To: toy design team
Subject: kick-off, remote control centipede

Our customer imports toys for supermarket chains. He wants a remote control centipede for the floor: a large, jointed, many-legged animal whose body winds along behind its head. It is a cheap toy. The chains reopen the price before every season, so each piece and each minute of assembly will be questioned. Plan on 100,000 a year.

What it must do:
- Stretched out straight, with all its limbs, it fits a carton space 450 mm long, 90 mm wide and 40 mm high. It weighs no more than 110 g.
- It runs on smooth indoor floors at 0.4 m/s or more, and the whole body can follow round a circle 300 mm across.
- It obeys the customer's infrared handset, which sends at 38 kHz, from 5 m away on any side.
- Its electrical rating is 3.7 V and 1 W, with 15 minutes of running from one charge.
- It recharges within 90 minutes from a plain 5 V lead with a 2.0 x 0.6 mm barrel plug. The lead and the handset are supplied separately.
- It can be switched off, so that it doesn't drain in the shop.

Who uses it: children of six and over. They will hold it out level by its head or its tail and dangle it by a single leg. None of this may break it. They will also hold it back while it tries to run, and it must not overheat. It has to pass EN 71-1 and EN 62115.

How it moves, how it is made and who supplies it are open. Bring a concept with the numbers behind it, and tell me plainly where it is weak.

---

**What the child and the floor ask**

I budget 96 g, or 0.94 N. Running loads are small; handling sets the strength. Held out by the tail, the 93 g ahead of the tail's pivot act about 190 mm away: 0.91 N x 190 mm = 173 N mm. Held by the head, the neck's pivot sees about 100 N mm. A leg may have to carry the whole 0.94 N.

**A head that tows, a body that follows**

Walking legs would suit the animal, but dozens of moving legs with linkages don't suit the price. One driven axle with a steering actuator still needs two actuators, plus a linkage. I choose two wheels in the head, each with its own motor. Run together they go straight; run in turn they make the head weave, and the passive body carries the wave backward.

The body is a neck, sixteen segments and a tail, at pitches of 14.5 to 27.5 mm. Idler wheels under every segment would take sixteen sets. I use four, under segments 6, 10, 14 and 18, and let the pivots carry the spans between.

The longest stretch, from drive axle to first idlers, is 111.5 mm. On a radius of 150 mm it must bend 111.5/150 rad = 43 degrees. Its five pivots, at 15 degrees each, allow 75.

**Forty to one between two tyres**

The tyres are 20 mm across on a track of 25, which leaves 21 mm between them. Two 12 mm motors end to end across the head need 24 mm before their shafts are counted, so the case would have to widen behind the tyres. Lengthwise, side by side, they take 12 mm, and a crown wheel turns each drive through the corner.

Two stages, 32/9 and 38/10, would give about 1.6 m/s, too fast to steer indoors. A third, 30/10, makes 40.5 to 1. At 20,900 rpm the wheel turns at 516 rpm: 0.54 m/s.

At 0.1 mN m and 60 % efficiency each wheel gets 0.1 x 40.5 x 0.6 = 2.4 mN m, or 0.24 N at the tread. The idlers' axles, 1.6 mm thick where the shells bear on them, take about 0.3 x 1.6/10 x 0.65 N = 0.03 N. Some 0.3 N rests on the drive wheels, so grip, not torque, is the limit; hence soft, grooved tyres.

A held wheel sees 9.6 mN m. At the output gear's pitch radius of 4.5 mm that is 2.1 N on teeth 1.7 mm wide: 2.1/(1.7 x 0.3 x 0.3) = 14 MPa with a form factor of 0.3, or 16 on a full cell: easy for acetal and nylon, which yield at 40 or more. The two alternate, so every mesh pairs unlike plastics. The spur teeth overlap by 0.6 mm, which keeps them in mesh on moulded centres.

The case is two acetal halves. The 1.5 mm steel wheel shafts run straight in them, without bushes.

**Pivots made from the shells themselves**

Separate hinge pins would add eighteen pieces. Instead each upper shell but the last ends in a flat tongue with an eye, which lies round a post in the next upper shell; the belly shuts it from below. The screws pull shell against shell and leave the tongue 0.3 mm of vertical play. Small rests take up half or more of that play on the loaded side, so that the chain lies level.

The body's tongues are 2.6 mm thick and pass 0.8 mm above the idlers. The tail has no idlers, so its tongue can be 3 mm. At its 6.4 mm neck the tail case gives 173/(6.4 x 3²/6) = 18 MPa. The tongue ahead of it, 7.8 x 2.6 mm, also comes to 18 MPa. ABS yields at about 42. The nose of each shell ends the swing against a V-shaped bulkhead, so the eye isn't the stop.

**Few moulds for many segments**

At this volume steel moulds pay, and every shell is injection moulded in ABS with 1.2 mm walls. The two halves draw straight up and down from a seam 9 mm above the floor, which climbs toward the nose in the head. Only the room over a tongue needs a slide.

Twelve plain segments share three upper and two lower moulds, and each belly takes one screw. The four wheeled segments have their own moulds and two screws each. That is the price of a body that swells and tapers.

The limbs are thermoplastic elastomer: they bend underfoot and have no hard points. A body pair is one moulding on a strap, stretched over two pegs and clamped by the belly. A flange 5.4 mm wide behind a 3.7 mm notch takes a pull. Held by the tip of one leg, 1.4 mm thick, the toy puts 0.94/1.5 = 0.6 MPa on it.

**Cell, board and four wires through the neck**

The gear case fills the head to 22.8 mm, and its rear screw lug reaches 23.2. The board lies just above, at 23.6, with the infrared receiver on top under a dark dome at the crown, where the head hides it least.

Each motor draws 0.1/0.45 x 0.5 A = 0.11 A. With the rest I count 0.25 A, so a 75 mAh cell lasts 18 minutes. The charger on the board gives it 75 mA, which takes a little over an hour. Each motor has a resettable fuse: held, it draws 3.7/(7.4 + 1) = 0.44 A, against 0.4 A to trip.

On a nearly flat cell a held motor draws only 3.3/8.4 = 0.39 A, just short of the trip, and the fuse alone would let it go on heating. So the controller must cut it off too, however full the cell is; this cut-off isn't in the model yet. Ten times a second it is to switch a driven motor off for a millisecond and read the voltage that the motor itself makes: about 2.6 V at speed, none when held. After ten readings in a row under 60 % of the cell's voltage it stops both motors for ten seconds; at speed a motor makes 70 %, and on a nearly flat cell 66 %. Even on a full cell, at 4.2/8.4 = 0.5 A, a held motor then takes 0.5² x 7.4 = 1.85 W for one second in eleven, or 0.17 W on average. Running, it takes in 0.40 W and gives out 0.22 W, which leaves 0.18 W of heat. A motor braked to just above the limit isn't cut off: on a full cell it draws 0.4 x 4.2/8.4 = 0.2 A, which puts 0.2² x 7.4 = 0.30 W into its winding.

Wheels, drive and cell fill the head's floor, so socket and switch go under the neck. Four leads cross the neck pivot. A silicone sleeve grips them on either side, and they arch between with slack for the full swing. Nothing electrical runs farther back. The gear trains are mirror images, so the right motor's header is wired the other way round.

**Building it upside down**

Each gearbox half takes its shaft, wheel and motor while it is open. The left half is loaded with pins and gears, and a dowel leads the right half on.

The upper shells are laid on their backs from the tail forward, each eye over the post behind it, with silicone grease. Limbs and idlers drop in, then the bellies are screwed on. In the head the board goes in before the drive; long leads let the drive and lower shell lie beside it while everything is plugged in, the cell last. Fangs and dome are glued on at the end. For service, 26 equal screws open all the toy's shells from below.

**Check against the brief**

- Size: met. 393 x 77 x 36 mm over antennae, legs and feelers, within 450 x 90 x 40.
- Mass: met on estimate. Head 25, neck 7, segments 61, tail 3: 96 g of 110.
- Speed: met straight ahead, at 0.54 m/s by calculation with both motors running, against 0.4. Weaving with one wheel standing gives 0.54/2 = 0.27 m/s: missed. The controller must run both motors together for more than half of the time; whether the head then still weaves enough is to be tested.
- 300 mm circle: the pivots allow it. Their friction is the risk. I estimate that dry pivots would use up most of the wheels' steering moment, so the grease is essential; the greased moment is still to be worked out and tested.
- Handset at 5 m: to be tested. The receiver's lens ends about level with the crown, so a handset held near the floor is the hard case. If it fails, receiver and dome must stand higher.
- 3.7 V and 1 W: met by calculation, at 0.93 W. That is close, and rests on my count of 0.25 A; the measured current must stay under 1/3.7 = 0.27 A, or the controller must limit it. Fifteen minutes: met by calculation, at 18 with a fresh cell.
- Charging in 90 minutes: expected, at a little over an hour; the slow last part of the charge is to be tested.
- Switching off: the switch works a transistor that cuts motors, controller and receiver from the cell. The small drain that remains through the charger and the cell's protection circuit is to be tested.
- Held by head or tail: the tongues bear it when held still, at 18 MPa. The screwed joints, shaking and drops are to be tested.
- Hung by a leg: stress is low, at 0.6 MPa where TPE tears at several; the hold in the notch is to be tested.
- Held back while running: open until the controller has the cut-off. That should keep a held motor's heat to 0.17 W on average, against 0.18 W in running; one that is only braked can go on at 0.30 W. That the cut-off never stops a toy that runs and weaves freely is to be tested. The heating is to be tested, with the wheels held fast and only braked, and also with the cut-off disabled on a nearly flat cell, where the fuse may not trip.
- EN 71-1 and EN 62115: to be tested.
- Price: not costed. Pieces, moulds and assembly minutes must be priced before release.

The weakest spot is ground clearance. The leg tips stand 2 mm above the floor, and play in the long front span may take about 0.6 mm of it. In tight curves the outer tips may brush the floor. They are soft, but the drag stays open: it must be worked out against the wheels' grip, or the leg tips raised.

design.py (build123d, millimetres) builds the pieces and their assembly, and ends with product, the parts list, where each made piece names the folder of its shop programs. Its other words: bodies: what moves as one, the first standing still; joins: how the copies of a body hold; joints: a tree, each at 0 in the pose drawn; stops: copies that meet at the end of a range; couples: gears, screws, belts and cables; rolls: how it runs on the floor; cables: drawn only; order: each copy with the way it comes from, and how far; show: about six seconds of the product at work; along: threaded on before the wire is fixed; yearly: how many are made in a year; spec: the ratings, loads, sizes and flows of such a product; drives: what moves each axis. Part 1 of 3:

FILE: design.py
"""Infrared centipede toy: a two-wheeled head that tows a neck, sixteen segments and a tail.

Each link has its own frame: x forward, y to the left, z up from the floor. The origin lies under the
link's pivot post; the head's lies under the drive axle.
"""

import functools
import math
from collections import namedtuple

from build123d import *


# ---- all shells
WALL = 1.2
DRAFT = 1
SEAM = 9  # top shells meet belly shells at this height
LEDGE, BEAD = 1.4, 0.65  # the flank turns in by the one, and the plate's edge stands on it by the other
SCREW_D, SCREW_L = 1.7, 6  # self-tapping
PILOT_D, CLEAR_D, RECESS_D = 1.35, 1.9, 3.4
RECESS_BOSS_D, SCREW_BOSS_D = 5.3, 3.7
SCREW_GRIP = 2.2  # from the screw's seat to the boss that it bites in
TIP_ROOM = 0.6
PILOT_DEPTH = SCREW_L - SCREW_GRIP + TIP_ROOM

# ---- pivots: the tongue of one top shell lies round the post of the next, in silicone grease
SWING, TAIL_SWING = 15, 20
PIVOT_GAP = 4.5  # from a shell's rear edge to the next post
EDGE_R = 115  # rear edges are arcs in plan
POST_D, POST_L, EYE_D, TONGUE_D, SHOULDER_D = 3.7, 1.5, 4, 9, 5
TONGUE_Z, TAIL_TONGUE_Z = (10.8, 13.4), (9.1, 12.1)  # underside and top: the tongues pass over the idlers, and bear the toy held out by its tail
TONGUE_PLAY, EYE_CHAMFER, TONGUE_DRAFT = 0.3, 0.3, 0.6
BOSS_FLOOR = 1.1  # between a pivot screw's head and the tongue's play
REST_X, REST_L, REST_PLAY = 3, 1.9, 0.1  # rests take up the play on the side that the weight loads, so that the chain lies level
TOE_RELIEF = 0.1  # where the rest lies right under them, shoulder and toe stand higher than the keels, and leave the tongue free
ROOT_W, ROOT_EXTRA = 8, 0.9  # the bulkhead is thicker where the tongue grows from it
NOSE_RELIEF = (0.6, 5)  # depth and half width
STOP_Z, STOP_T, KEEL_T = 12.1, 1.3, 1.4  # the bulkhead that ends the swing, and the keels ahead of it
BUTTRESS_X = 1
BUTTRESS_Y = {"neck": 7.5, "front": 7.5, "sixth": 9.3, "middle": 9.3, "tenth": 9.3, "fourteenth": 7.5, "rear": 7.5, "last": 5.4}  # ahead of the bulkhead, where the next nose strikes it

# ---- legs
LEG_X, LEG_D = -3, 3.7
LEG_Z = SEAM + LEG_D / 2
LEG_PATH = [(-2.8, 0, 1.85), (-1.2, 0, 1.85), (0.6, 0, 1.85), (2.6, 0.35, 1.95), (4.6, 1.15, 2.1), (6.5, 1.65, 2.2), (8.6, 0.95, 2.2),
            (11.5, -0.55, 2.05), (14.4, -2.5, 1.8), (17, -4.75, 1.45), (19.2, -6.9, 1.05), (20.4, -8.2, 0.7)]  # out from the flank, up, radius
LEG_JOINTS = (8, 9)  # stations of the path with a ring groove
STRAP_X, STRAP_W, STRAP_T, STRAP_SQUEEZE = -4.6, 2.4, 1.5, 0.15
STRAP_Z = STOP_Z - STRAP_T / 2  # the strap lies against the keels, clear of the idlers
ANCHOR_D, ANCHOR_T = 5.4, 1.3  # a flange behind the wall takes a pull on the leg
ANCHOR_Y = {"middle": 13.7, "front": 12.1, "last": 11.1}
PEG_Y, PEG_D, PEG_SEAT_D, PEG_PAD_D, PEG_POST_D, PEG_TIP, SOCKET_FLOOR = 4.5, 1.4, 2.4, 3.2, 3.5, 0.8, 5.4
PEG_EYE_D = 1.2  # stretched over the peg

# ---- idlers
IDLER_D, IDLER_W, IDLER_TREAD, IDLER_TRACK, IDLER_X = 10, 2.6, 2, 8.8, -2
AXLE_D, STUB_D, AXLE_L, AXLE_PLAY = 2.2, 1.6, 14, 0.25  # between the wheels and outside them
AXLE_FORK, AXLE_SEAT, LEAD_IN = (2.7, 1.1), 0.6, 0.4  # each stub lies so deep in a fork of the top shell
BULGE_D = 4.4
IDLER_SLOT = (11.3, 3.2)

# ---- links. Rows: x, half width, height of the crown, height of the side ridge, depth of the belly
Link = namedtuple("Link", "pitch lobes nose belly_nose ears legs screws swing tongue root tongue_z", defaults=(None, SWING, TONGUE_D, ROOT_W, TONGUE_Z))  # the last four are of the pivot at its nose
LINKS = {
    "front": Link(15.5, [[(10, 9.4, 5.8, 3.2, 3.3), (4.5, 12.3, 7.6, 4.1, 4), (0, 14.1, 9.2, 4.3, 5.2), (-4, 15.1, 9.9, 4.2, 5.7), (-8, 15.3, 10.2, 4.7, 5.9), (-12, 14.8, 10.7, 6.1, 6.05)]], 7, 7, 1.8, 15),
    "sixth": Link(16.5, [[(10, 9.4, 5.8, 3.2, 3.3), (4.5, 12.4, 7.7, 4.2, 4), (0, 14.9, 9.8, 6, 5.4), (-4, 16.4, 11, 7.4, 5.7), (-8.5, 16.8, 11.6, 8.3, 5.9), (-13, 16.6, 12, 8.8, 6.05)]], 7, 7, 1.5, 17.5, (1.3, 9.7)),
    "middle": Link(16.5, [[(10.5, 11.4, 7.2, 4.4, 3.3), (4.5, 14.8, 9.2, 6.1, 3.95), (0, 16.6, 10.9, 7.9, 5.2), (-4.5, 17.5, 11.6, 8.6, 5.7), (-8.5, 17.4, 11.7, 8.8, 5.9), (-13, 16.8, 12, 9, 6.05)]], 7.5, 7.5, 2.5, 17.5),
    "tenth": Link(16.5, [[(10.5, 11.4, 7.2, 4.4, 3.3), (4.5, 14.6, 9.2, 6.1, 3.85), (0, 16.3, 10.9, 7.8, 5.4), (-4.5, 17.1, 11.6, 8.4, 5.7), (-8.5, 17.1, 11.7, 8.6, 5.9), (-13, 16.6, 12, 9, 6.05)]], 7.5, 7.5, 2.5, 17.5, (0, 9.7)),
    "fourteenth": Link(15.5, [[(10.5, 11.4, 7.2, 4.4, 3.3), (4.5, 14.5, 9.1, 6, 3.85), (0, 16, 10.4, 7.3, 5.4), (-4, 16.5, 10.8, 7.6, 5.7), (-8, 16.3, 10.8, 7.7, 5.9), (-12, 15.5, 10.9, 7.8, 6.05)]], 7.5, 7.5, 2.5, 17.5, (1.3, 9.7)),
    "rear": Link(15.5, [[(10, 9.4, 5.9, 3.3, 3.3), (4.5, 12.3, 7.5, 4.7, 4), (0, 14.1, 9, 6.1, 5.2), (-4, 15.1, 9.7, 6.8, 5.7), (-8, 15.3, 9.9, 7, 5.9), (-12, 14.8, 10.3, 7.4, 6.05)]], 7, 6.6, 1.8, 15),
    "last": Link(14.5, [[(10, 9.8, 5.9, 3.3, 3.3), (4.5, 12.1, 7.5, 4.7, 4), (0.5, 13, 8.6, 5.7, 5.3), (-3.5, 13.3, 9, 6, 5.7), (-7.5, 13, 9.1, 6.1, 5.9), (-11, 12.3, 9.3, 6.3, 6.05)]], 7, 7, 1.9, 13, (1.5, 9.2)),
    "neck": Link(27.5, [[(9, 10, 9.4, 4.4, 3.4), (4.5, 12.6, 11.2, 5.6, 4.1), (0, 14.2, 12.6, 5.6, 5.3), (-4, 14.8, 13.1, 5.4, 5.7), (-8, 14.8, 13.2, 5.6, 5.8), (-11.8, 14.4, 13.2, 6.6, 5.8)],
                        [(-10.6, 13.7, 12.5, 6.2, 5.3), (-14, 14.1, 12.4, 5.2, 5.5), (-17.5, 14.5, 12, 4.8, 5.8), (-21, 14.6, 11.6, 5.2, 5.9), (-24, 14.4, 11.4, 6.2, 6.05)]], 6.5, 6.5, 0, 13.2, (-8, 7.5), tongue=8),
}
NECK_ROOM = [(9, 9.9, 9.4, 4.4, 3.4), (4.5, 12.45, 11.2, 5.6, 4.1), (0, 14.05, 12.5, 5.5, 5.2), (-4, 14.6, 12.9, 5.3, 5.6), (-8, 14.4, 12.8, 5.3, 5.55),
             (-11.5, 13.9, 12.5, 5.3, 5.35), (-14.5, 14.05, 12.25, 4.9, 5.45), (-17.5, 14.4, 11.9, 4.7, 5.7), (-21, 14.55, 11.55, 5.1, 5.85), (-24, 14.4, 11.4, 6.1, 6.05)]
SEGMENTS = ["front"] * 3 + ["sixth"] + ["middle"] * 3 + ["tenth"] + ["middle"] * 3 + ["fourteenth"] + ["rear"] * 3 + ["last"]
BENDS = [9, 6, -6, -11, -10, -9, -10, -7, -9, -9, -11, -10, -10, -10, -8, -9, -9, -12]  # neck, segments 3 to 18, tail
NECK_LEG_X = (-3, -15.8)
SOCKET_X, SOCKET_OPENING, SOCKET_W, SOCKET_H = -6.8, 4, 5, 6.5  # for a 2.0 x 0.6 barrel plug
SWITCH_X, SWITCH_OPENING, SWITCH_BODY, SWITCH_TRAVEL = -14.4, (3, 5.4), (3.7, 8.6, 3.5), 2  # SS12D00
NECK_BRACE = (5, 13)
NECK_SEAT = 5.2  # socket and switch stand at this height

# ---- tail. Rows: x, half width, height of the crown, depth of the belly
TAIL = [(8, 6.6, 5.4, 3.5), (4.5, 8.3, 6.5, 4.1), (1, 9.4, 7.3, 5), (-2.5, 9.7, 7.4, 5.2), (-5.5, 9, 7, 4.9), (-7.6, 7.5, 6.4, 4.2), (-8.9, 5.4, 5.6, 3.3), (-9.5, 3, 4.5, 2.2)]
TAIL_LINK, FEELER_D = Link(20, None, 6, 5, 0, None, swing=TAIL_SWING, tongue=8, root=6.6, tongue_z=TAIL_TONGUE_Z), 3.7
FEELER_Z = SEAM + FEELER_D / 2
FEELER = [(-4.7, 3.4, FEELER_Z, 1.85), (-6.7, 4.7, FEELER_Z, 1.85), (-8.8, 6, FEELER_Z, 1.85), (-13.5, 8.7, 11, 1.9), (-18.5, 11.8, 12, 1.85),
          (-23.2, 15.3, 14.1, 1.7), (-27.2, 19, 17.2, 1.5), (-30.2, 22.5, 20.8, 1.2), (-31.8, 25, 23.8, 0.9)]  # x, y, z, radius
TAIL_LEG = [(0.6, 5.6, FEELER_Z, 1.85), (-0.2, 7.8, FEELER_Z, 1.85), (-1, 10, FEELER_Z, 1.85), (-2.6, 13.6, 10.7, 1.9), (-5.4, 17.2, 9.8, 1.8),
            (-9.2, 20.2, 8.2, 1.65), (-13.4, 22.4, 6, 1.35), (-17, 23.8, 4, 1), (-19, 24.5, 2.8, 0.7)]
TAIL_PEG, TAIL_BRACE, YOKE = (-6, 0), (4.6, 8), (4.5, 6.6)
TAIL_MOUTH = (2.4, 11.6)  # the nose is opened so long and wide, for its tongue to swing in
TAIL_PLATE, TAIL_PLATE_H = [(-8.7, 0), (-7.9, 3.6), (-5.2, 6.5), (-1.5, 7.4), (2, 6.3), (3.5, 3.4), (3.8, 0)], 0.4  # the cap's raised plate
TAIL_KEEL = (-7.4, 3, 1.2, 0.3)  # the ridge along it: from, to, width, height

# ---- head. Its seam climbs toward the nose
HEAD_PITCH, HEAD_RISE, HEAD_FLOOR, HEAD_NOSE = 35.5, 10, 2.7, 19.5
HEAD_LEG_X = -25  # the seam has the body's height here
HEAD = [(-26, 13.6, 22.6, 4.6), (-23, 16.3, 25.4, 2.9), (-19, 18.6, 27.1, 1.9), (-13, 20.4, 28.1, 1.4), (-7, 20.9, 28.3, 1.3), (-1, 20.3, 27.8, 1.4), (5, 18.6, 26.5, 2), (10, 15.7, 24.9, 4), (14, 11.8, 23.4, 8), (17.3, 8.2, 22.3, 11.4), (20.5, 4.4, 21.2, 14.4)]  # x, half width, top, bottom
COLLAR = [(-32, 15.3, 14.6, 7.4, 5.95), (-29.5, 15.6, 14.8, 7, 5.9), (-27, 15.7, 15.3, 6.8, 5.8), (-24.5, 15.4, 15.6, 7.2, 5.7), (-22, 14.6, 15.4, 8, 5.4)]  # rows as for the links
ARM = [(-11, 16.4, 2.6, 3), (-7, 17.2, 4, 4.8), (-2.5, 17.6, 4.5, 5.4), (2, 17.8, 4.5, 5), (6.5, 17.6, 4, 4.3), (12, 17.4, 3.1, 3.1)]  # x, y, half width, half height
KNUCKLE = (-3.2, 17.4, 3.2, 5.3, 6.9)  # x, y and the three half axes
PLATE_STEP = 0.6  # each of the head's plates stands this far above the one below
CHEEK_PLATE = [(-23.6, 0), (-23, 9), (-20.5, 15.6), (-15, 18.2), (-9, 18.7), (-3.5, 17), (3, 13.2), (10, 9), (15.5, 4.6), (17, 0)]
SHIELD = [(-11, 0), (-9.6, 7), (-5, 12.2), (2, 14.8), (8.5, 13.8), (13, 10), (16.8, 5.6), (18, 0)]
BROW_GROOVE = [(1, 10.5), (3.6, 0)]
SHIELD_GROOVES = [[(-4.5, 8.6), (0, 7.4), (1.8, 3.6)], [(7, 8), (11, 5.4), (14.5, 1.6)]]
CHIN_RIDGES = [[(6.5, 2.6), (11, 3.3), (16, 3.7)], [(6, 5.6), (9.5, 6.6), (13.2, 7.2)]]
JOWL = [(-18, 16.2, 1.8, 7.6), (-14.5, 17.1, 2.8, 8.8), (-11, 17.5, 3, 9), (-7.5, 17.7, 3, 9), (-4.5, 17.4, 2.6, 7.4)]  # the crescent ledge under the cheek plate; rows as for the arm
GROOVE_W, GROOVE_DEPTH, RIDGE_W, RIDGE_H = 0.8, 0.3, 1.6, 0.4
HEAD_ROOM_LIFT = [0, 0, 0.4, 0.55, 0.9, 1, 0.8, 0.6, 0.4, 0.2, 0]  # the inside rises under the plates
HEAD_SCREWS = [(14, 0), (-15, 10.7), (-15, -10.7)]
FANG_X, FANG_Y = 11.2, 17.4
SPIGOT_D, SPIGOT_L, SPIGOT_TAPER, SPIGOT_ROOT, GLUE_GAP = 3.8, 2.4, 0.25, 1.5, 0.05
FANG = [(0, 0, 2.9), (2, -0.2, 2.66), (4, -0.6, 2.22), (6, -1.15, 1.62), (7.4, -1.62, 1.1), (8.1, -2, 0.65)]  # forward, outward, radius
EYE_AT, EYE_ANGLE, EYE_LAMP_D = (12.8, 6.2), 48, 3  # the lamp's flange, and its turn from straight ahead
ANTENNA_Z = 18.7
ANTENNA = [(16, 2.7, ANTENNA_Z, 1.8), (18, 3.9, ANTENNA_Z, 1.8), (20, 5.1, ANTENNA_Z, 1.8), (24, 7.2, 19.2, 1.85), (28, 9.5, 20.3, 1.85), (31.9, 12.2, 21.8, 1.8), (35.4, 15.4, 23.8, 1.7), (38.2, 19, 26.2, 1.6), (40.1, 22.9, 29, 1.45), (41.1, 26.6, 32, 1.3), (41.3, 29.7, 35, 1)]
HEAD_LEG = [(HEAD_LEG_X, 12.9, SEAM, 1.9), (HEAD_LEG_X, 14.6, SEAM, 1.9), (HEAD_LEG_X, 16.4, SEAM, 1.9), (-24.1, 19.2, 8.9, 1.85), (-21.8, 22, 8.6, 1.75), (-18.4, 24.3, 8, 1.6), (-14.5, 25.7, 7.2, 1.4), (-10.8, 26.2, 6.4, 1.1), (-8, 26.2, 5.8, 0.7)]
HEAD_LEG_PEG, HEAD_KEEL_X, HEAD_STOP_T = (-22.6, 10.9), -24.2, 1.9  # the head's bulkhead is thicker for its slot
DOME_X, DOME_D, DOME_TOP = -3.6, 4.8, 31.8  # the black window over the receiver
DOME_SEAT, DOME_MOUTH, DOME_WALL = 28.4, 3.8, 1
LABEL, LABEL_X, LABEL_CORNER = (18.5, 13, 0.1), -7.4, 0.5
WHEEL_SLOT = (21.4, 5.4, 1.8)  # length, width and corner: room for the tyre as it stands stretched on its hub
ARCH_AT, ARCH_D, ARCH_RUN = (8.8, 13.2), 3.8, 2.4  # where a slot's front corner runs out through the chin, the wall ends in an arch with a land

WHEEL_D, WHEEL_W, TRACK, TREADS = 20, 4, 25, 36
HUB_D, HUB_FLANGE, FLANGE_T, TYRE_STRETCH, TYRE_SHOULDER = 16, 0.6, 0.9, 0.025, 0.8
WHEEL_Y = ((TRACK - WHEEL_W) / 2, (TRACK + WHEEL_W) / 2)
AXLE_Z = WHEEL_D / 2
AXLE_AT = (0, AXLE_Z)
MODULE, BACKLASH, SHIFT = 0.3, 0.06, 0.35
PINION_ADDENDUM, WHEEL_ADDENDUM, DEDENDUM = 0.85, 1.15, 1.35  # in modules: long teeth stay in mesh on moulded centres
MOTOR_TEETH, CROWN_TEETH, PINION_TEETH, MIDDLE_TEETH, OUTPUT_TEETH = 9, 32, 10, 38, 30
RATIO = CROWN_TEETH / MOTOR_TEETH * MIDDLE_TEETH / PINION_TEETH * OUTPUT_TEETH / PINION_TEETH
MOTOR_D, MOTOR_L, MOTOR_SHAFT_D, MOTOR_SHAFT_L = 6, 12, 0.8, 3
MOTOR_RATED, MOTOR_STALLED, MOTOR_RPM, EFFICIENCY = 0.0001, 0.00045, 22000, 0.6  # N m, N m, under load, of the three stages
MOTOR_IDLE_RPM, MOTOR_OHMS, FUSE_OHMS = 30000, 7.4, 1  # each motor has a resettable fuse in series
PIN_D, PIN_L, SHAFT_D, SHAFT_CHAMFER = 1, 16, 1.5, 0.15
PIN_ROOM = 0.35  # past each end of a gear pin, for the longest that ISO 2338 allows
RUN_FIT, PRESS_FIT, PINION_FIT = 0.12, 0.015, 0.012  # both press fits lie on knurls
CROWN_AT = (-4, 16)  # x, z
CROWN_RIM = (4.7, 5.5)  # radii between which the crown's teeth stand
MOTOR_X = CROWN_AT[0] - 6.6  # the motors' front faces
CASE_IN, CASE_WALL, BEARING_D, BEARING_END = 6.2, 1, 4.4, 11.7  # across the head
CLAMP_GAP = 0.1  # each half stands back so far round the motors
GRIP_X, GRIP_D, GRIP = (MOTOR_X - 2.5, MOTOR_X - 9.5), 0.8, 0.1  # crush ribs hold each can in its own half
CASE_SCREW_D, CASE_SCREW_L, CASE_PILOT_D, CASE_LUG_D, CASE_LUG_T = 1.4, 4, 1.1, 3.4, 1.2
CASE_LUGS = [(8.5, 21.9), (-16.5, 21.5)]  # a driver reaches both past the wheel
DOWEL_AT, DOWEL_D, DOWEL_L, DOWEL_PLAY = (7.6, 7.6), 1.4, 3.4, 0.2  # enters before the gear pins reach their seats, and leads them there
CASE_POST, CASE_FOOT = (2.4, 4), (-2.5, 4.2)  # where the head's posts press the case, and what it stands on
PIN_BOSS_D, PIN_BOSS_L = 3.2, 2  # the pins end in bosses; the middle pin's are trunnions, and lie in two forks of the head top
CASE_FORK, CASE_FORK_Y, CASE_PLAY, CASE_REST_X = (5.3, 1.2), 8.05, 0.2, -23  # the motors' end lies on a third rest
CROWN_TOOTH = ((0.3, 0.1), (0.48, 0.07), 0.7)  # half widths at root and tip, inside and outside; height
CROWN_Y, MIDDLE_Y, OUTPUT_Y = (0.25, 1.2, 3.9), (2.3, 3.6, 6.1), (4.1, 6.1)  # faces of the gears, out from the middle
HUB_END, OUTPUT_BOSS, MOTOR_PINION = 0.05, 0.3, (0.4, 2.8)
WEB_GATE, HUB_GATE, GATE_WELL_D, GATE_WELL_DEPTH = (2.8, 0), (1, 0), 1.5, 0.5  # a gear's gate is sunk in its web or its hub's end, clear of what runs past it
LEAD_WAY_D = 4  # round the motor's pinion and its leads
WEB_Y = BEARING_END + 0.2
SHAFT_Y = (OUTPUT_Y[0], WHEEL_Y[1])
SADDLE_Y = CASE_IN + CASE_WALL + 0.15

# ---- electrics
BOARD, BOARD_AT, BOARD_TAIL = (21, 24.4, 0.8), (-10.25, 0, 23.6), (8, 17)  # its rear end is narrower, and passes between the screws' bosses
BOARD_SCREW_X, BOARD_SCREW_L, BOARD_PEG = -12.9, 4, (-1.4, -4.3)
BOARD_RESTS, BOARD_REST_D = [(-6.5, 10.4), (-6.5, -10.4), (-19.4, 0)], 2  # they back the board where the plugs are pressed in
BOARD_CORNER, BOARD_HOLES = 1, (1.6, 1.3, 0.8)  # for the screw, the peg and the receiver's leads
HEADER_PITCH, HEADER_L, HEADER_H, HEADER_WALL, HEADER_FLOOR = 1.2, 4.3, 1.4, 0.7, 0.2  # JST ACH: the plug is pressed in square to the board
PLUG_KEY, PLUG_GRIP = 0.5, 0.04
Header = namedtuple("Header", "poles at way")  # under the board; its leads leave forward (1) or rearward (-1)
HEADERS = {"cell": Header(3, (-9.9, 6.8), -1), "neck": Header(4, (-9.9, -7.4), -1),
           "left motor": Header(2, (-17.9, 5.6), -1), "right motor": Header(2, (-17.9, -5.6), -1),
           "left eye": Header(2, (-3.2, 9.5), 1), "right eye": Header(2, (-3.2, -9.5), 1)}
SLEEVE_D, SLEEVE_BORE, SLEEVE_L, SLEEVE_GRIP = 2.5, 1.3, 2, 0.5  # round the four leads to the neck
HEAD_SLEEVE, NECK_SLEEVE = (-26.9, -5.8, 13.4), (-11.7, -4, 9.8)  # their rear ends, in the head and in the neck
LEAD_D, CELL_LEAD_D, SOCKET_LUGS, SWITCH_PITCH = 0.5, 0.7, [(1.4, -1.9), (-1.4, -1.9)], 2.5
RECEIVER, LENS_D, LENS_AT, RECEIVER_PITCH, RECEIVER_PIN_X = (6.95, 5, 2.8), 4, 4, 2.54, -8.6  # TSOP38238; its lens lies so far from the leads' end
BOARD_TOP = BOARD_AT[2] + BOARD[2]
CELL, CELL_X, TAPE, TAPE_CORNER = (19, 14, 4), -16.5, (10, 10, 1), 1  # the pouch has room to swell by a fifth
CELL_PLAY, CELL_GUIDE_X, CELL_FENCE_Z = 0.3, (-10.5, -19.8), 6.4  # low ribs fence it in
INNER_FLOOR = HEAD_FLOOR + WALL

UP = (Align.CENTER, Align.CENTER, Align.MIN)
DOWN = (Align.CENTER, Align.CENTER, Align.MAX)
LEAN = math.tan(math.radians(DRAFT))
LINK_SEAM = Plane.XY.offset(SEAM)
HEAD_SEAM = Plane((HEAD_LEG_X, 0, SEAM)).rotated((0, -HEAD_RISE, 0))


def head_seam(x):
    return SEAM + (x - HEAD_LEG_X) * math.tan(math.radians(HEAD_RISE))


def both_sides(x, y):
    return [(x, y), (x, -y)]


def stud(at, d, z0, z1, lean=LEAN / 2):
    """A round boss or core pin, d across at z0 and growing with its draft toward z1."""
    h, plane = abs(z1 - z0), Plane((*at, z0), x_dir=(1, 0, 0), z_dir=(0, 0, z1 - z0))
    return Solid.make_cone(d / 2, d / 2 + lean * h, h, plane) if lean else Solid.make_cylinder(d / 2, h, plane)


def rib(at, length, width, z0, z1, lean=LEAN / 2):
    """A rib or pocket, length x width at z0 and growing with its draft toward z1."""
    h, way = abs(z1 - z0), math.copysign(1, z1 - z0)
    corner = Plane((at[0] - length / 2, at[1] + way * width / 2, z0), x_dir=(1, 0, 0), z_dir=(0, -way, 0))
    return Solid.make_wedge(length, h, width, -lean * h, -lean * h, length + lean * h, width + lean * h, corner)


def arched_bar(a, b, d, foot):
    """A round of diameter d along the level line from a to b, with drafted sides that run up or down to the height foot."""
    a, b, r = Vector(a), Vector(b), d / 2
    way, drop = (b - a).normalized(), a.Z - foot
    spread, crown = r + 0.02 * abs(drop), math.copysign(r, drop)
    sides = Wire.make_polygon([(-r, 0), (-spread, -drop), (spread, -drop), (r, 0)], close=False)
    section = Face(Wire([Edge.make_three_point_arc((r, 0), (0, crown), (-r, 0)), *sides.edges()]))
    return Solid.extrude(Plane(a, x_dir=Vector(0, 0, 1).cross(way), z_dir=way) * section, b - a)


def turned(profile):
    with BuildPart() as part:
        with BuildSketch(Plane.XZ):
            Polygon(*profile, align=None)
        revolve(axis=Axis.Z)
    return part.part


def mirrored(points):
    return [(x, -y, *rest) for x, y, *rest in reversed(points)]


# ================================================================ skins

def top_section(row, inset, below=0.0):
    """Across a top shell: flank, side ridge and arched plate. With an inset, the plain face under them."""
    x, w, h, ridge, _ = row
    foot = 0.5 + inset + below
    at = lambda points: [(x, y, SEAM + z) for y, z in points]
    flank = [(w - inset + 0.03 * foot, -foot), (w - inset - 0.02 * ridge, 0.6 * ridge - 0.5 * inset), (w - inset - 0.25, ridge - 0.2 - inset), (w - LEDGE - 0.7 * inset, ridge - 0.75 * inset)]
    (a, z), curves = flank[-1], [at(flank)]
    if not inset:
        bead = (a - 0.04, z + BEAD)
        a = bead[0] - 0.5
        z = (bead[1] + h * 0.5 / (0.3375 * a)) / (1 + 0.5 / (0.3375 * a))
        curves.append(at([flank[-1], bead, (a, z)]))
    rise = (h - inset - z) * 4 / 3
    curves += [at([(a, z), (0.55 * a, z + rise), (-0.55 * a, z + rise), (-a, z)]), *map(mirrored, curves[::-1])]
    return Wire([*(Edge.make_bezier(*c) for c in curves), Edge.make_line(curves[-1][-1], curves[0][0])])


def belly_section(row, inset, above=0.0):
    """Across a belly shell: two round bilges and a slightly cambered floor."""
    x, w, _, _, depth = row
    head, low, flat = 0.5 + inset + above, SEAM - depth + inset + 0.3, w - 5.2
    bilge = [(x, w - inset + 0.03 * head, SEAM + head), (x, w - inset - 0.1, SEAM - 0.55 * (depth - inset)), (x, w - inset - 1.1, low + 0.6 * (4.1 - inset) / flat), (x, flat, low)]
    curves = [bilge, [bilge[-1], (x, 0, low - 0.6), (x, -flat, low)], mirrored(bilge)]
    return Wire([*(Edge.make_bezier(*c) for c in curves), Edge.make_line(curves[-1][-1], bilge[0])])


def arch(x, y, w, seam, crown, fullness, past):
    """Half a superellipse about y, from the seam to the crown above or below it; its feet run past the seam."""
    h, way = crown - seam, math.copysign(1, crown - seam)
    half = [(w + 0.04 * past, -way * past)]
    for turn in (14, 32, 50, 70):
        c, s = math.cos(math.radians(turn)), math.sin(math.radians(turn))
        r = (c ** fullness + s ** fullness) ** (-1 / fullness)
        half.append(((w - 0.04 * abs(h) * r * s) * r * c, h * r * s))
    points = [Vector(x, y + u, seam + v) for u, v in [*half, (0, h), *((-u, v) for u, v in half[::-1])]]
    first, last = points[1] - points[0], points[-1] - points[-2]
    ways = [Vector(0, -0.04, way) * first.length, Vector(0, -0.04, -way) * last.length]
    return Wire([Edge.make_spline(points, ways, parameters=list(range(len(points))), scale=False), Edge.make_line(points[-1], points[0])])


@functools.cache
def link_skin(kind, side, inset=0.0):
    """A link's outside above (1) or below (-1) the seam; with an inset, what lies that far inside it."""
    if kind == "tail":
        rows = [(x + inset * (x < -5) * (-5 - x) / 4.5, w - inset * (1 if x > -5 else 0.8), (h if side > 0 else d) - inset) for x, w, h, d in TAIL]
        return Solid.make_loft([arch(x, 0, w, SEAM, SEAM + side * h, 3.2, 0.5 + inset) for x, w, h in rows])
    section = top_section if side > 0 else belly_section
    lobes = [NECK_ROOM] if kind == "neck" and inset else LINKS[kind].lobes
    first, *rest = [Solid.make_loft([section(row, inset, 0.2 * k) for row in rows]) for k, rows in enumerate(lobes)]
    return first.fuse(*rest) if rest else first


def drafted(outline, z, height):
    """A plan outline drawn up or down from z, narrowing with the draft."""
    prism = Solid.extrude_taper(Face(outline), Vector(0, 0, abs(height)), DRAFT)
    return (prism if height > 0 else prism.mirror(Plane.XY)).moved(Pos(0, 0, z))


def rear_arc(pitch, reach):
    x = PIVOT_GAP - pitch
    corner = x + EDGE_R - math.sqrt(EDGE_R ** 2 - reach ** 2)
    return (corner, -reach), (x, 0), (corner, reach)


@functools.cache
def link_plan(kind, side):
    """What trims a shell's ends. The top's nose stands back in the middle, so that its corners meet the stop."""
    reach, link = 20, LINKS.get(kind, TAIL_LINK)
    if side > 0:
        nose = [(link.nose, reach), (link.nose, NOSE_RELIEF[1]), (link.nose - NOSE_RELIEF[0], 0)]
        nose += mirrored(nose[:-1])
    else:
        nose = [(link.belly_nose + link.ears, reach), (link.belly_nose + link.ears, 8 + 0.8 * link.ears), (link.belly_nose, 8)] if link.ears else [(link.belly_nose, reach)]
        nose += mirrored(nose)
    rear = rear_arc(link.pitch, reach)
    corners = [rear[0], *nose[::-1], rear[2]]
    outline = Wire([Edge.make_three_point_arc(*rear[::-1]), *(Edge.make_line(a, b) for a, b in zip(corners, corners[1:]))])
    return drafted(outline, SEAM, 15 * side)


def to_seam(body, side, inset=0.0):
    """A loft of the head, cut off square at the seam; what lies inside the skin reaches a little past it."""
    return body.split(HEAD_SEAM.offset(-0.5 * side * (inset > 0)), Keep.TOP if side > 0 else Keep.BOTTOM)


@functools.cache
def head_body(side, grow=0.0):
    """The head's main form above (1) or below (-1) its seam, grown or shrunk all round."""
    rows = []
    for k, (x, w, top, bottom) in enumerate(HEAD):
        a, b = HEAD[max(k - 1, 0)], HEAD[min(k + 1, len(HEAD) - 1)]
        along = lambda i: grow * math.hypot(1, (b[i] - a[i]) / (b[0] - a[0]))
        crown = top + along(2) + HEAD_ROOM_LIFT[k] * (grow < 0) if side > 0 else bottom - along(3)
        rows.append(arch(x, 0, w + along(1), head_seam(x), crown, 2.6 + min(0, grow) / 10 if side > 0 else 3, 1.2))
    return to_seam(Solid.make_loft(rows), side, -grow)


@functools.cache
def collar(side, inset=0.0):
    section = top_section if side > 0 else belly_section
    rows = [*COLLAR[:-1], (COLLAR[-1][0] + inset, *COLLAR[-1][1:])]
    return to_seam(Solid.make_loft([section(row, inset, 1.6) for row in rows]), side, inset)


def arm(side, hand, inset=0.0):
    """The limb that carries a fang."""
    rows = ARM if not inset else [*ARM[:-1], (ARM[-1][0] - 2.4, ARM[-1][1] + 0.15, ARM[-1][2] + 0.3, ARM[-1][3] + 0.4)]
    return to_seam(Solid.make_loft([arch(x, hand * y, w - inset, head_seam(x), head_seam(x) + side * (h - inset), 2.1, 0.9) for x, y, w, h in rows]), side, inset)


def knuckle(side, hand):
    x, y, a, b, c = KNUCKLE
    rows = [(x + a * f, math.sqrt(1 - 0.6 * f * f)) for f in (-1, -0.6, 0, 0.6, 1)]
    return to_seam(Solid.make_loft([arch(u, hand * y, b * k, head_seam(u), head_seam(u) + side * c * k, 2.2, 0.9) for u, k in rows]), side)


def jowl(hand):
    return to_seam(Solid.make_loft([arch(x, hand * y, w, head_seam(x), head_seam(x) + h, 5, 0.9) for x, y, w, h in JOWL]), 1)


def plate_outline(half, z):
    points = [(x, y, z) for x, y in [*half, *mirrored(half[1:-1])]]
    return Wire([Edge.make_spline(points, periodic=True)])


def plate_wall(half):
    """What lies within a plate's drafted outline."""
    x, size = (half[0][0] + half[-1][0]) / 2, 1.05
    foot = [(x + (u - x) * size, v * size) for u, v in half]
    crest = [(x + (u - x) / size, v / size) for u, v in half]
    return Solid.make_loft([plate_outline(foot, 6), plate_outline(crest, 36)], ruled=True)


def plate(half, steps):
    """One of the plates of the crown: the grown head, within its outline."""
    return head_body(1, steps * PLATE_STEP) & plate_wall(half)


def tail_plate():
    """The plate on the tail's cap, and the ridge along its middle."""
    rear, front, width, height = TAIL_KEEL
    raised = lambda rise: link_skin("tail", 1).moved(Pos(0, 0, rise))
    ridge = rib(((rear + front) / 2, 0), front - rear, width, SEAM + 8, SEAM + 4, 0.1)
    return [raised(TAIL_PLATE_H) & plate_wall(TAIL_PLATE), raised(TAIL_PLATE_H + height) & ridge]


def streak(points, width, z0, z1):
    """A drafted wall along an arc, which widens upward: creases of the crown and ridges of the chin are cut from it."""
    arc = Edge.make_three_point_arc(*points)
    outline = lambda w, z: SlotArc(arc, w, mode=Mode.PRIVATE).wire().moved(Pos(0, 0, z))
    return Solid.make_loft([outline(width - 0.3, z0), outline(width + 0.3, z1)], ruled=True)


@functools.cache
def head_plan(side):
    """What trims the head's halves: the collar's edge, the nose, the ends of the arms and the flat underside."""
    reach, rear = 25, rear_arc(HEAD_PITCH, 25)
    z = SEAM - 2 if side > 0 else 18
    lead = lambda x: LEAN * abs(head_seam(x) - z)
    front = [(FANG_X + lead(FANG_X), reach), (FANG_X + lead(FANG_X), 14.2), (HEAD_NOSE - 1, 14.2), (HEAD_NOSE - 1 + lead(HEAD_NOSE), 7.5)]
    left = [*front[::-1], rear[2]]
    lines = lambda run: [Edge.make_line(a, b) for a, b in zip(run, run[1:])]
    nose = Edge.make_three_point_arc(mirrored(left)[-1], (HEAD_NOSE + lead(HEAD_NOSE), 0), left[0])
    outline = Wire([Edge.make_three_point_arc(*rear[::-1]), *lines(mirrored(left)), nose, *lines(left)])
    return drafted(outline, z, 27 if side > 0 else HEAD_FLOOR - z)


@functools.cache
def head_room(side, inset):
    """What lies that far inside the head's skin."""
    with BuildPart() as room:
        add(head_body(side, -inset))
        split(bisect_by=Plane((HEAD_NOSE - inset - 0.4, 0, head_seam(HEAD_NOSE)), z_dir=(-1, 0, -2 * LEAN * side)))
        add([collar(side, inset), arm(side, 1, inset), arm(side, -1, inset)])
        if side < 0:
            split(bisect_by=Plane.XY.offset(HEAD_FLOOR + inset))
    return room.part.solid()


# ================================================================ soft limbs

def limb(path):
    """A round, tapering limb through stations (x, y, z, radius), with a blunt tip."""
    points = [Vector(*p[:3]) for p in path]
    ways = [(points[min(k + 1, len(points) - 1)] - points[max(k - 1, 0)]).normalized() for k in range(len(points))]
    tip = path[-1][3]
    stations = [*zip(points, ways, (p[3] for p in path)), (points[-1] + ways[-1] * tip * 0.7, ways[-1], tip * 0.55)]
    return Solid.make_loft([Wire.make_circle(r, Plane(p, x_dir=Vector(0, 0, 1) - w * w.Z, z_dir=w)) for p, w, r in stations])


def ring_grooves(path, stations):
    """The fine grooves that joint a limb."""
    rings = []
    for k in stations:
        before, here, after = (Vector(*p[:3]) for p in path[k - 1:k + 2])
        way = (after - before).normalized()
        rings.append(Solid.make_torus(path[k][3] + 0.15, 0.3, Plane(here, x_dir=Vector(0, 0, 1).cross(way), z_dir=way)))
    return rings


def jointed(path, stations):
    return limb(path).cut(*ring_grooves(path, stations)) if stations else limb(path)


def other_side(path):
    return [(x, -y, z, r) for x, y, z, r in path]


def leg_path(x, flank):
    return [(x, flank + out, LEG_Z + up, r) for out, up, r in LEG_PATH]


def notch(path, d, foot, inward=0.0):
    """The arch in a top shell that a limb's root passes through."""
    a, b = Vector(*path[0][:3]), Vector(*path[2][:3])
    way = (b - a).normalized()
    return arched_bar(a - way * inward, b + way * 2, d, foot)


def leg_notches(kind):
    if kind == "tail":
        paths, d = [FEELER, TAIL_LEG], FEELER_D
    else:
        paths, d = [leg_path(x, LINKS[kind].legs) for x in (NECK_LEG_X if kind == "neck" else [LEG_X])], LEG_D
    return [notch(p, d, SEAM - 1, 1.3 * (kind != "tail")) for path in paths for p in (path, other_side(path))]


def leg_pair(kind):
    """Two legs on a strap, which is stretched over two pegs behind the pivot. Each root ends in a flange that can't pass its notch."""
    y = ANCHOR_Y[kind]
    path = [(LEG_X, y - 0.3, LEG_Z, LEG_D / 2), *leg_path(LEG_X, LINKS[kind].legs)[1:]]
    with BuildPart() as pair:
        with BuildSketch(Plane.XZ.offset(-y), Plane.XZ.offset(y - ANCHOR_T)):
            with Locations((LEG_X, LEG_Z)):
                Circle(ANCHOR_D / 2)
        extrude(amount=ANCHOR_T)
        split(bisect_by=Plane.XY.offset(STOP_Z), keep=Keep.BOTTOM)
        with BuildSketch(Plane.XY.offset(STRAP_Z)):
            with Locations((STRAP_X, 0)):
                Rectangle(STRAP_W, 2 * (y - 0.4))
            with Locations(*both_sides(STRAP_X, PEG_Y)):
                Circle(PEG_PAD_D / 2)
                Circle(PEG_EYE_D / 2, mode=Mode.SUBTRACT)
            Circle(TONGUE_D / 2 + 0.2, mode=Mode.SUBTRACT)
        extrude(amount=STRAP_T / 2, both=True)
        add([jointed(path, LEG_JOINTS), jointed(other_side(path), LEG_JOINTS)])
    return pair.part


def make_long_legs():
    return leg_pair("middle")


def make_short_legs():
    return leg_pair("front")


def make_last_legs():
    return leg_pair("last")


def make_neck_legs():
    """The two legs of one side on a strap along the flank, which leaves the middle to the socket and the switch."""
    half = (NECK_LEG_X[0] - NECK_LEG_X[1]) / 2
    paths = [leg_path(x, LINKS["neck"].legs) for x in (half, -half)]
    with BuildPart() as legs:
        with Locations((0, paths[0][0][1] + 0.6, LEG_Z)):
            Box(2 * half, 2.8, 1.6)
        add([jointed(path, LEG_JOINTS) for path in paths])
    return legs.part


def make_feelers():
    """Two raised feelers and the two hindmost legs, on a yoke round the tail's post."""
    with BuildPart() as feelers:
        with BuildSketch(Plane.XY.offset(FEELER_Z)):
            Circle(YOKE[1])
            Circle(YOKE[0], mode=Mode.SUBTRACT)
            with Locations((1.2, 0)):
                Rectangle(8, 16, align=(Align.MIN, Align.CENTER), mode=Mode.SUBTRACT)
            with Locations(TAIL_PEG):
                Circle(PEG_PAD_D / 2)
                Circle(PEG_EYE_D / 2, mode=Mode.SUBTRACT)
        extrude(amount=STRAP_T / 2, both=True)
        add([jointed(p, (4, 5, 6)) for path in (FEELER, TAIL_LEG) for p in (path, other_side(path))])
    return feelers.part


def make_antennae():
    with BuildPart() as antennae:
        with BuildSketch(Plane.XY.offset(ANTENNA_Z)):  # a ring round the nose boss
            with Locations(HEAD_SCREWS[0]):
                Circle(3.7)
                Circle(SCREW_BOSS_D / 2 + 0.1, mode=Mode.SUBTRACT)
        extrude(amount=STRAP_T / 2, both=True)
        add([jointed(path, range(3, 10)) for path in (ANTENNA, other_side(ANTENNA))])
    return antennae.part


def make_left_head_leg():
    x, y = HEAD_LEG[0][:2]
    with BuildPart() as leg:
        with BuildSketch(Plane.XY.offset(SEAM)):  # a tab with an eye
            with Locations(HEAD_LEG_PEG):
                Circle(PEG_PAD_D / 2)
            Polygon((x - 1.2, y + 0.6), (x - 1.2, y - 0.8), (HEAD_LEG_PEG[0], HEAD_LEG_PEG[1] - 1.2), (HEAD_LEG_PEG[0], HEAD_LEG_PEG[1] + 1.2), (x + 1.2, y + 0.6), align=None)
            with Locations(HEAD_LEG_PEG):
                Circle(PEG_EYE_D / 2, mode=Mode.SUBTRACT)
        extrude(amount=STRAP_T / 2, both=True)
        add(jointed(HEAD_LEG, (5, 6)))
    return leg.part


def make_right_head_leg():
    with BuildPart() as leg:
        add(make_left_head_leg())
        mirror(about=Plane.XZ, mode=Mode.REPLACE)
    return leg.part


# ================================================================ link shells

ROOF = 34  # bosses are drawn to this height, and end in the wall


def web(a, b, z, thickness=WALL):
    """A wall in a top shell between two places, from z up."""
    a, b = Vector(a), Vector(b)
    return rib((0, 0), (b - a).length, thickness, z, ROOF).moved(Plane((a + b) / 2, x_dir=b - a, z_dir=(0, 0, 1)).location)


def stop_x(pitch, behind, y=0):
    """The bulkhead's rear face: a V, one arm of which the nose of the link behind meets at each end of its swing."""
    turn = math.radians(behind.swing)
    return (behind.nose - LEAN * (STOP_Z - SEAM)) / math.cos(turn) - pitch + abs(y) * math.tan(turn)


def bulkhead(pitch, behind, ties, thickness=STOP_T):
    """The bulkhead, the root that carries the tongue in its middle, and its webs forward to the places in ties."""
    face = functools.partial(stop_x, pitch, behind)

    def wall(reach, foot, front):
        def section(z):
            grow, side = LEAN * (z - STOP_Z), reach + LEAN / 2 * (z - foot)
            return Wire.make_polygon([*((face(y) - grow, y, z) for y in (-side, 0, side)), *((x + grow / 2, y, z) for x, y in front(side))])

        return Solid.make_loft([section(foot), section(ROOF)], ruled=True)

    arms = wall(20, STOP_Z, lambda side: [(face(y) + thickness, y) for y in (side, 0, -side)])
    root = wall(behind.root / 2, behind.tongue_z[0], lambda side: both_sides(face(0) + thickness + ROOT_EXTRA, side))
    return [arms, root, *(web((x, y), (face(y) + thickness / 2, y), STOP_Z) for x, y in ties)]


def roof_height(rows):
    """The underside of a shell's crown over its tongue, from its rows in order from the rear."""
    return SEAM + (rows[0][2] + rows[1][2]) / 2 - WALL


def lintel(pitch, rows):
    """Levels the underside of a crown that falls toward its rear edge, so that the mould's slide can leave."""
    return rib((PIVOT_GAP - pitch + 1, 0), 6, TONGUE_D + 2, roof_height(rows) - 0.7, ROOF)


Pivot = namedtuple("Pivot", "boss underside top shoulder post_end")


def pivot(kind):
    """The heights in a link's pivot: the tongue lies between the belly's boss and the post's shoulder."""
    underside, top = LINKS.get(kind, TAIL_LINK).tongue_z
    return Pivot(underside - TONGUE_PLAY / 2, underside, top, top + TONGUE_PLAY / 2, top + TONGUE_PLAY / 2 - POST_L)


def bears_ahead(kind):
    """A wheeled link carries the span ahead of it, and the tail hangs out behind: both need one rest, under the front of the tongue."""
    return wheeled(kind) or kind == "tail"


def pivot_post(kind):
    """The post with its shoulder, a toe ahead of it, and keels that lead the pull back to both edges of the tongue's root."""
    z = pivot(kind)
    shoulder = z.shoulder + TOE_RELIEF * bears_ahead(kind)
    post = [stud((0, 0), SHOULDER_D, shoulder, ROOF), stud((0, 0), POST_D, shoulder + 0.1, z.post_end, -LEAN), rib((REST_X, 0), REST_L, WALL, shoulder if bears_ahead(kind) else z.top + REST_PLAY, ROOF)]
    if kind == "tail":
        return [*post, web((-POST_D / 3, 0), TAIL_PEG, z.shoulder, KEEL_T)]
    behind = link_behind(kind)
    y = behind.root / 2 - 0.1
    root = stop_x(LINKS[kind].pitch, behind, y) + STOP_T / 2
    if kind == "neck":  # one keel passes beside the leads, and forks over the switch
        post.append(web((-EYE_D / 2, 0), (SWITCH_X - 1, 0), z.shoulder, KEEL_T + 0.3))
        return [*post, *(web((SWITCH_X + 0.2, 0), end, STOP_Z, KEEL_T) for end in both_sides(root, y))]
    over_eye = stud((0, 0), TONGUE_D + 0.6, z.shoulder, SEAM)
    return [*post, *(web(*ends, STOP_Z, KEEL_T) - over_eye for ends in zip(both_sides(-1.4, 0.9), both_sides(root, y)))]


def pivot_boss(kind):
    """What shuts a pivot from below, with the rest under the tongue. Round a screw it reaches up into the eye, with a lead-in."""
    z, joint = pivot(kind), link_screws(kind)[1]
    r, foot = POST_D / 2, z.boss - BOSS_FLOOR / 2
    spigot = turned([(0, foot), (r, foot), (r, z.post_end - EYE_CHAMFER), (r - EYE_CHAMFER / 2, z.post_end), (0, z.post_end)])
    boss = [stud((0, 0), SHOULDER_D, z.boss, 0)] if joint == SEAM else [stud((0, 0), RECESS_BOSS_D, z.boss, 0), spigot.solid()]
    return [*boss, rib((REST_X if bears_ahead(kind) else -REST_X, 0), REST_L, WALL, z.underside, 0)]


def link_behind(kind):
    chain = ["neck", *SEGMENTS, "tail"]
    return LINKS.get(chain[chain.index(kind) + 1], TAIL_LINK)


def tongue_face(pitch, behind):
    """A tongue's top, which falls toward its tip so that the mould's slide has draft."""
    return Plane((-pitch, 0, behind.tongue_z[1])).rotated((0, -TONGUE_DRAFT, 0))


def tongue(pitch, behind):
    """An eye on a flat neck. Its lower rim is chamfered, to clear the idlers."""
    r, neck, (underside, top) = behind.tongue / 2, behind.root / 2 - 0.1, behind.tongue_z
    flank = [(pitch + stop_x(pitch, behind, neck) + 0.3, neck), (0.2 * r, 0.97 * r)]
    with BuildPart() as eye:
        with BuildSketch(Plane.XY.offset(underside)):
            with Locations((-pitch, 0)):
                Circle(r)
                Polygon(*flank, *mirrored(flank), align=None)
        extrude(amount=top - underside + WALL)
        split(bisect_by=tongue_face(pitch, behind), keep=Keep.BOTTOM)
        chamfer(eye.edges().group_by(Axis.Z)[0].filter_by(lambda e: e.bounding_box().min.X < r - pitch), EYE_CHAMFER)
        add(stud((-pitch, 0), EYE_D, SEAM, ROOF, 0), mode=Mode.SUBTRACT)
    return eye.part.solid()


def pilot(at, z, depth=PILOT_DEPTH):
    """A blind hole for a self-tapping screw, with its lead-in."""
    return stud(at, PILOT_D, z - 0.1, z + depth, -LEAN / 4).fuse(stud(at, PILOT_D + 0.6, z - 0.1, z + 0.3, -0.8))


def recess(at, seat):
    """The well in which a screw sits."""
    return stud(at, RECESS_D, seat, 0)


def peg_socket(at, z):
    """The post that a peg ends in, and its hole: it clocks the belly and squeezes the strap."""
    return stud(at, PEG_POST_D, z - STRAP_T / 2 + STRAP_SQUEEZE, 0), stud(at, PEG_D + 0.05, SOCKET_FLOOR, z)


def past_seam(parts, seam, side):
    """What stands out past the rim of the shell on that side."""
    ends = [part.split(seam, Keep.BOTTOM if side > 0 else Keep.TOP) for part in parts]
    return [solid for end in ends if end for solid in ShapeList(end if isinstance(end, list) else [end]).solids()]


def peg(at, z, tip=PEG_TIP):
    """A seat with a peg for a soft strap whose middle is at z."""
    return [stud(at, PEG_SEAT_D, z + STRAP_T / 2, ROOF), stud(at, PEG_D, z + STRAP_T, z - STRAP_T / 2 - tip, -LEAN)]


def link_screws(kind):
    """Where a link's screws stand, the height at which its shells meet there, and that of the screws' seats."""
    sides = kind != "tail" and LINKS[kind].screws
    return (both_sides(*sides), SEAM, SEAM - SCREW_GRIP) if sides else ([(0, 0)], pivot(kind).post_end, pivot(kind).boss - BOSS_FLOOR)


def wheeled(kind):
    return kind not in ("neck", "tail") and bool(LINKS[kind].screws)


def link_pegs(kind):
    return {"neck": [], "tail": [TAIL_PEG]}.get(kind, both_sides(STRAP_X, PEG_Y))


def strap_z(kind):
    return FEELER_Z if kind == "tail" else STRAP_Z


def axle_fork(at):
    """Bears on a stub of the idlers' axle, and holds it in place while the belly is off."""
    crown, r = (IDLER_D + STUB_D) / 2 + 0.02, (STUB_D + AXLE_PLAY) / 2
    x, y = at
    return rib(at, *AXLE_FORK, crown - AXLE_SEAT, ROOF) - Solid.make_cylinder(r, 4, Plane((x, y - 2, crown - r), x_dir=(0, 0, -1), z_dir=(0, 1, 0)))

def top_shell(kind):
    (screws, joint, seat), z = link_screws(kind), pivot(kind)
    inside = [*pivot_post(kind), *(part for at in link_pegs(kind) for part in peg(at, strap_z(kind), 0 if wheeled(kind) else PEG_TIP))]
    if kind == "tail":  # two webs brace the corners of its nose
        inside += [web((0, 0), at, z.shoulder + 0.1) for at in both_sides(*TAIL_BRACE)]
    else:
        inside += bulkhead(LINKS[kind].pitch, link_behind(kind), link_pegs(kind) + both_sides(BUTTRESS_X, BUTTRESS_Y[kind]))
    if joint == SEAM:
        inside += [stud(at, SCREW_BOSS_D, SEAM, ROOF) for at in screws]
    if kind == "last":  # its bosses stand close to the flanks, and are tied to them
        inside += [rib(at, 2.4, 3, SEAM + 0.2, ROOF) for at in both_sides(screws[0][0], screws[0][1] + 2.4)]
    if wheeled(kind):  # the axle's two forks are tied to the screws' bosses
        for at, screw in zip(both_sides(IDLER_X, (AXLE_L - AXLE_FORK[1]) / 2), screws):
            inside += [axle_fork(at), web(at, screw, SEAM + 0.2)]
    if kind == "neck":  # webs tie the buttresses to the nose; a pad on the keel backs the socket, a rib the switch
        inside += [web((BUTTRESS_X - 1, hand * BUTTRESS_Y[kind]), (NECK_BRACE[0], hand * NECK_BRACE[1]), STOP_Z + 0.2) for hand in (1, -1)]
        inside.append(lintel(LINKS[kind].pitch, NECK_ROOM[::-1]))
        inside += [rib((SOCKET_X, 0), SOCKET_W - 1, WALL - 0.2, NECK_SEAT + SOCKET_H, z.shoulder + 0.1), rib((SWITCH_X - 1.3, 0), WALL, 7, NECK_SEAT + SWITCH_BODY[2], ROOF)]
    crown = (TAIL if kind == "tail" else LINKS[kind].lobes[0])[2][2]
    post_depth = max(seat + SCREW_L + TIP_ROOM, SEAM + crown - 2 * WALL) - z.post_end  # the post is cored nearly to the wall
    with BuildPart() as shell:
        add(link_skin(kind, 1))
        if kind == "tail":
            add(tail_plate())
        add(link_plan(kind, 1), mode=Mode.INTERSECT)
        add([link_skin(kind, 1, WALL).cut(*inside), *leg_notches(kind)], mode=Mode.SUBTRACT)
        if kind == "tail":
            add(rib((TAIL_LINK.nose - 0.5, 0), *TAIL_MOUTH, z.shoulder, SEAM - 1), mode=Mode.SUBTRACT)
        else:
            add([tongue(LINKS[kind].pitch, link_behind(kind)), *past_seam(inside, LINK_SEAM, 1)])
        add([pilot((0, 0), z.post_end, post_depth), *(pilot(at, joint) for at in screws if joint == SEAM)], mode=Mode.SUBTRACT)
    return shell.part


def slots(places, length, width, radius, height):
    with BuildPart() as slot:
        with BuildSketch():
            with Locations(*places):
                RectangleRounded(length, width, radius)
        extrude(amount=height, taper=DRAFT / 2)
    return slot.solids()


def belly_openings(kind):
    """What is sunk into a belly from below."""
    screws, _, seat = link_screws(kind)
    openings = [recess(at, seat) for at in screws]
    if wheeled(kind):
        openings += slots(both_sides(IDLER_X, IDLER_TRACK / 2), *IDLER_SLOT, 1.1, SEAM - 2)
    if kind == "neck":
        openings += [stud((SOCKET_X, 0), SOCKET_OPENING, NECK_SEAT, 0), rib((SWITCH_X, 0), *SWITCH_OPENING, NECK_SEAT, 0, 0.1)]
    return openings


def belly_shell(kind):
    (screws, joint, _), z = link_screws(kind), pivot(kind)
    inside = [*pivot_boss(kind), *(stud(at, RECESS_BOSS_D, joint, 0) for at in screws if joint == SEAM)]
    holes = [stud(at, CLEAR_D, joint + 0.1, 0, 0) for at in screws]
    axle_z = IDLER_D / 2
    if wheeled(kind):  # the axle's saddle; its front cheek is the pivot's boss, its rear one rises behind the eye and squeezes the legs' strap against the keels
        width = IDLER_TRACK - IDLER_SLOT[1] - 0.2
        cheek = rib((STRAP_X - 0.25, 0), 1.8, width - 0.3, STRAP_Z - STRAP_T / 2 + STRAP_SQUEEZE, 0) - stud((0, 0), TONGUE_D + 0.4, z.boss - 0.1, z.top)
        inside += [rib((IDLER_X, 0), AXLE_D + 2 * WALL, width, axle_z + 1.2, 0), cheek]
        flare = rib((IDLER_X, 0), AXLE_D + AXLE_PLAY, width + 1, z.boss - 2 * LEAD_IN, z.underside, 0.6)
        holes += [*axle_beds(), flare, stud((1, 0), 1.2, SOCKET_FLOOR + 1, z.top)]
    elif kind == "neck":  # pockets for the socket and the switch, tied to the bosses
        pockets, rim = [((SOCKET_X, 0), SOCKET_W, SOCKET_W), ((SWITCH_X, 0), *SWITCH_BODY[:2])], NECK_SEAT + 2
        inside += [rib(at, a + 2 * WALL, b + 2 * WALL, rim, 0) for at, a, b in pockets]
        inside += [rib(((SOCKET_X + SWITCH_X) / 2, 0), 4, 6.5, rim, 0), rib((SOCKET_X - 1, 0), 3, 11, rim, 0), rib((-2.7, 0), 2, 3, rim, 0)]
        x, y, height = NECK_SLEEVE  # a fork between them grips the leads' sleeve
        inside.append(rib((x + SLEEVE_L / 2, y), WALL, SLEEVE_D + 2, height + SLEEVE_D / 2, 0) - sleeve_slot(NECK_SLEEVE, ROOF))
        holes += [stud((0, 0), 2.4, SOCKET_FLOOR, z.top), *(rib(at, a + 0.1, b + 0.1, NECK_SEAT, SEAM) for at, a, b in pockets)]
    else:
        for post, hole in (peg_socket(at, strap_z(kind)) for at in link_pegs(kind)):
            inside.append(post)
            holes.append(hole)
    with BuildPart() as shell:
        add(link_skin(kind, -1))
        if wheeled(kind):
            with Locations((IDLER_X, 0, axle_z)):
                Cylinder(BULGE_D / 2, IDLER_TRACK, rotation=(90, 0, 0))
        add(link_plan(kind, -1), mode=Mode.INTERSECT)
        add(link_skin(kind, -1, WALL).cut(*inside), mode=Mode.SUBTRACT)
        add(past_seam(inside, LINK_SEAM, -1))
        add([*belly_openings(kind), *holes], mode=Mode.SUBTRACT)
    return shell.part


def axle_beds():
    """The slots that the idlers' axle and its two stubs are laid in."""
    ends = lambda length: [(*at, IDLER_D / 2) for at in both_sides(IDLER_X, length / 2)]
    return [arched_bar(*ends(length), d + AXLE_PLAY, STOP_Z) for d, length in ((AXLE_D, IDLER_TRACK), (STUB_D, AXLE_L + 0.6))]


def sleeve_slot(at, mouth):
    """Narrower than the sleeve, so that it shuts on the leads."""
    x, y, z = at
    return arched_bar((x - 2, y, z), (x + SLEEVE_L + 1, y, z), SLEEVE_D - SLEEVE_GRIP, mouth)


def make_front_top():
    return top_shell("front")


def make_sixth_top():
    return top_shell("sixth")


def make_middle_top():
    return top_shell("middle")


def make_tenth_top():
    return top_shell("tenth")


def make_fourteenth_top():
    return top_shell("fourteenth")


def make_rear_top():
    return top_shell("rear")


def make_last_top():
    return top_shell("last")


def make_neck_top():
    return top_shell("neck")


def make_tail_top():
    return top_shell("tail")


def make_narrow_belly():
    """Under the front and the rear segments alike."""
    return belly_shell("rear")


def make_sixth_belly():
    return belly_shell("sixth")


def make_wide_belly():
    return belly_shell("middle")


def make_tenth_belly():
    return belly_shell("tenth")


def make_fourteenth_belly():
    return belly_shell("fourteenth")


def make_last_belly():
    return belly_shell("last")


def make_neck_belly():
    return belly_shell("neck")


def make_tail_belly():
    return belly_shell("tail")


# ================================================================ head shells

def on_seam(x, y, turn=0):
    """A frame on the head's seam whose z points forward along it, or is turned outward."""
    return Location((x, y, head_seam(x)), (0, -HEAD_RISE, 0)) * Rot(0, 0, turn) * Rot(0, 90, 0)


def eye_place(hand):
    return on_seam(EYE_AT[0], hand * EYE_AT[1], hand * EYE_ANGLE)


def fang_place(hand):
    """Just clear of an arm's end, with z forward and y outward."""
    return Plane((FANG_X + 0.1, hand * FANG_Y, head_seam(FANG_X)), x_dir=(0, 0, -hand), z_dir=(1, 0, 0)).location


def eye_ribs(side):
    """The ribs that cradle the eye lamps and stop their flanges."""
    cradle = rib((3.25, 0), 3.9, 1.1, head_seam(EYE_AT[0]) - 2.5 * side, ROOF * (side > 0))
    return [cradle.moved(Location((EYE_AT[0], hand * EYE_AT[1], 0), hand * EYE_ANGLE)) for hand in (1, -1)]


def head_notches(side):
    """Seats along the seam for the eye lamps, the head's legs, the antennae and the spigots' roots."""
    seats = [Solid.make_cylinder((EYE_LAMP_D + 0.1) / 2, 7).moved(eye_place(hand) * Rot(0, 0, 90 * (1 - side))) for hand in (1, -1)]
    seats += [Solid.make_cylinder(HEAD_LEG[0][3], 6, Plane((HEAD_LEG_X, hand * (HEAD_LEG[0][1] - 0.1), SEAM), x_dir=(0, 0, -side), z_dir=(0, hand, 0))) for hand in (1, -1)]
    if side > 0:
        seats += [notch(path, 2 * ANTENNA[0][3], 15) for path in (ANTENNA, other_side(ANTENNA))]
    else:
        seats += [stud((0, 0), SPIGOT_D + 0.2, -SPIGOT_ROOT - 0.6, 0.5, 0).moved(fang_place(hand) * Rot(0, 0, 90 * (1 + hand))) for hand in (1, -1)]
    return seats


def head_joints():
    return [(at, round(head_seam(at[0]) - 0.7, 1)) for at in HEAD_SCREWS]


def spigots():
    """The fangs are glued on these. They belong to the top alone, so that the head can be opened."""
    r = SPIGOT_D / 2
    spigot = turned([(0, -SPIGOT_ROOT), (r, -SPIGOT_ROOT), (r, 0), (r - SPIGOT_TAPER * SPIGOT_L, SPIGOT_L), (0, SPIGOT_L)]).solid()
    return [spigot.moved(fang_place(hand) * Rot(0, 0, 90 * (1 + hand))) for hand in (1, -1)]
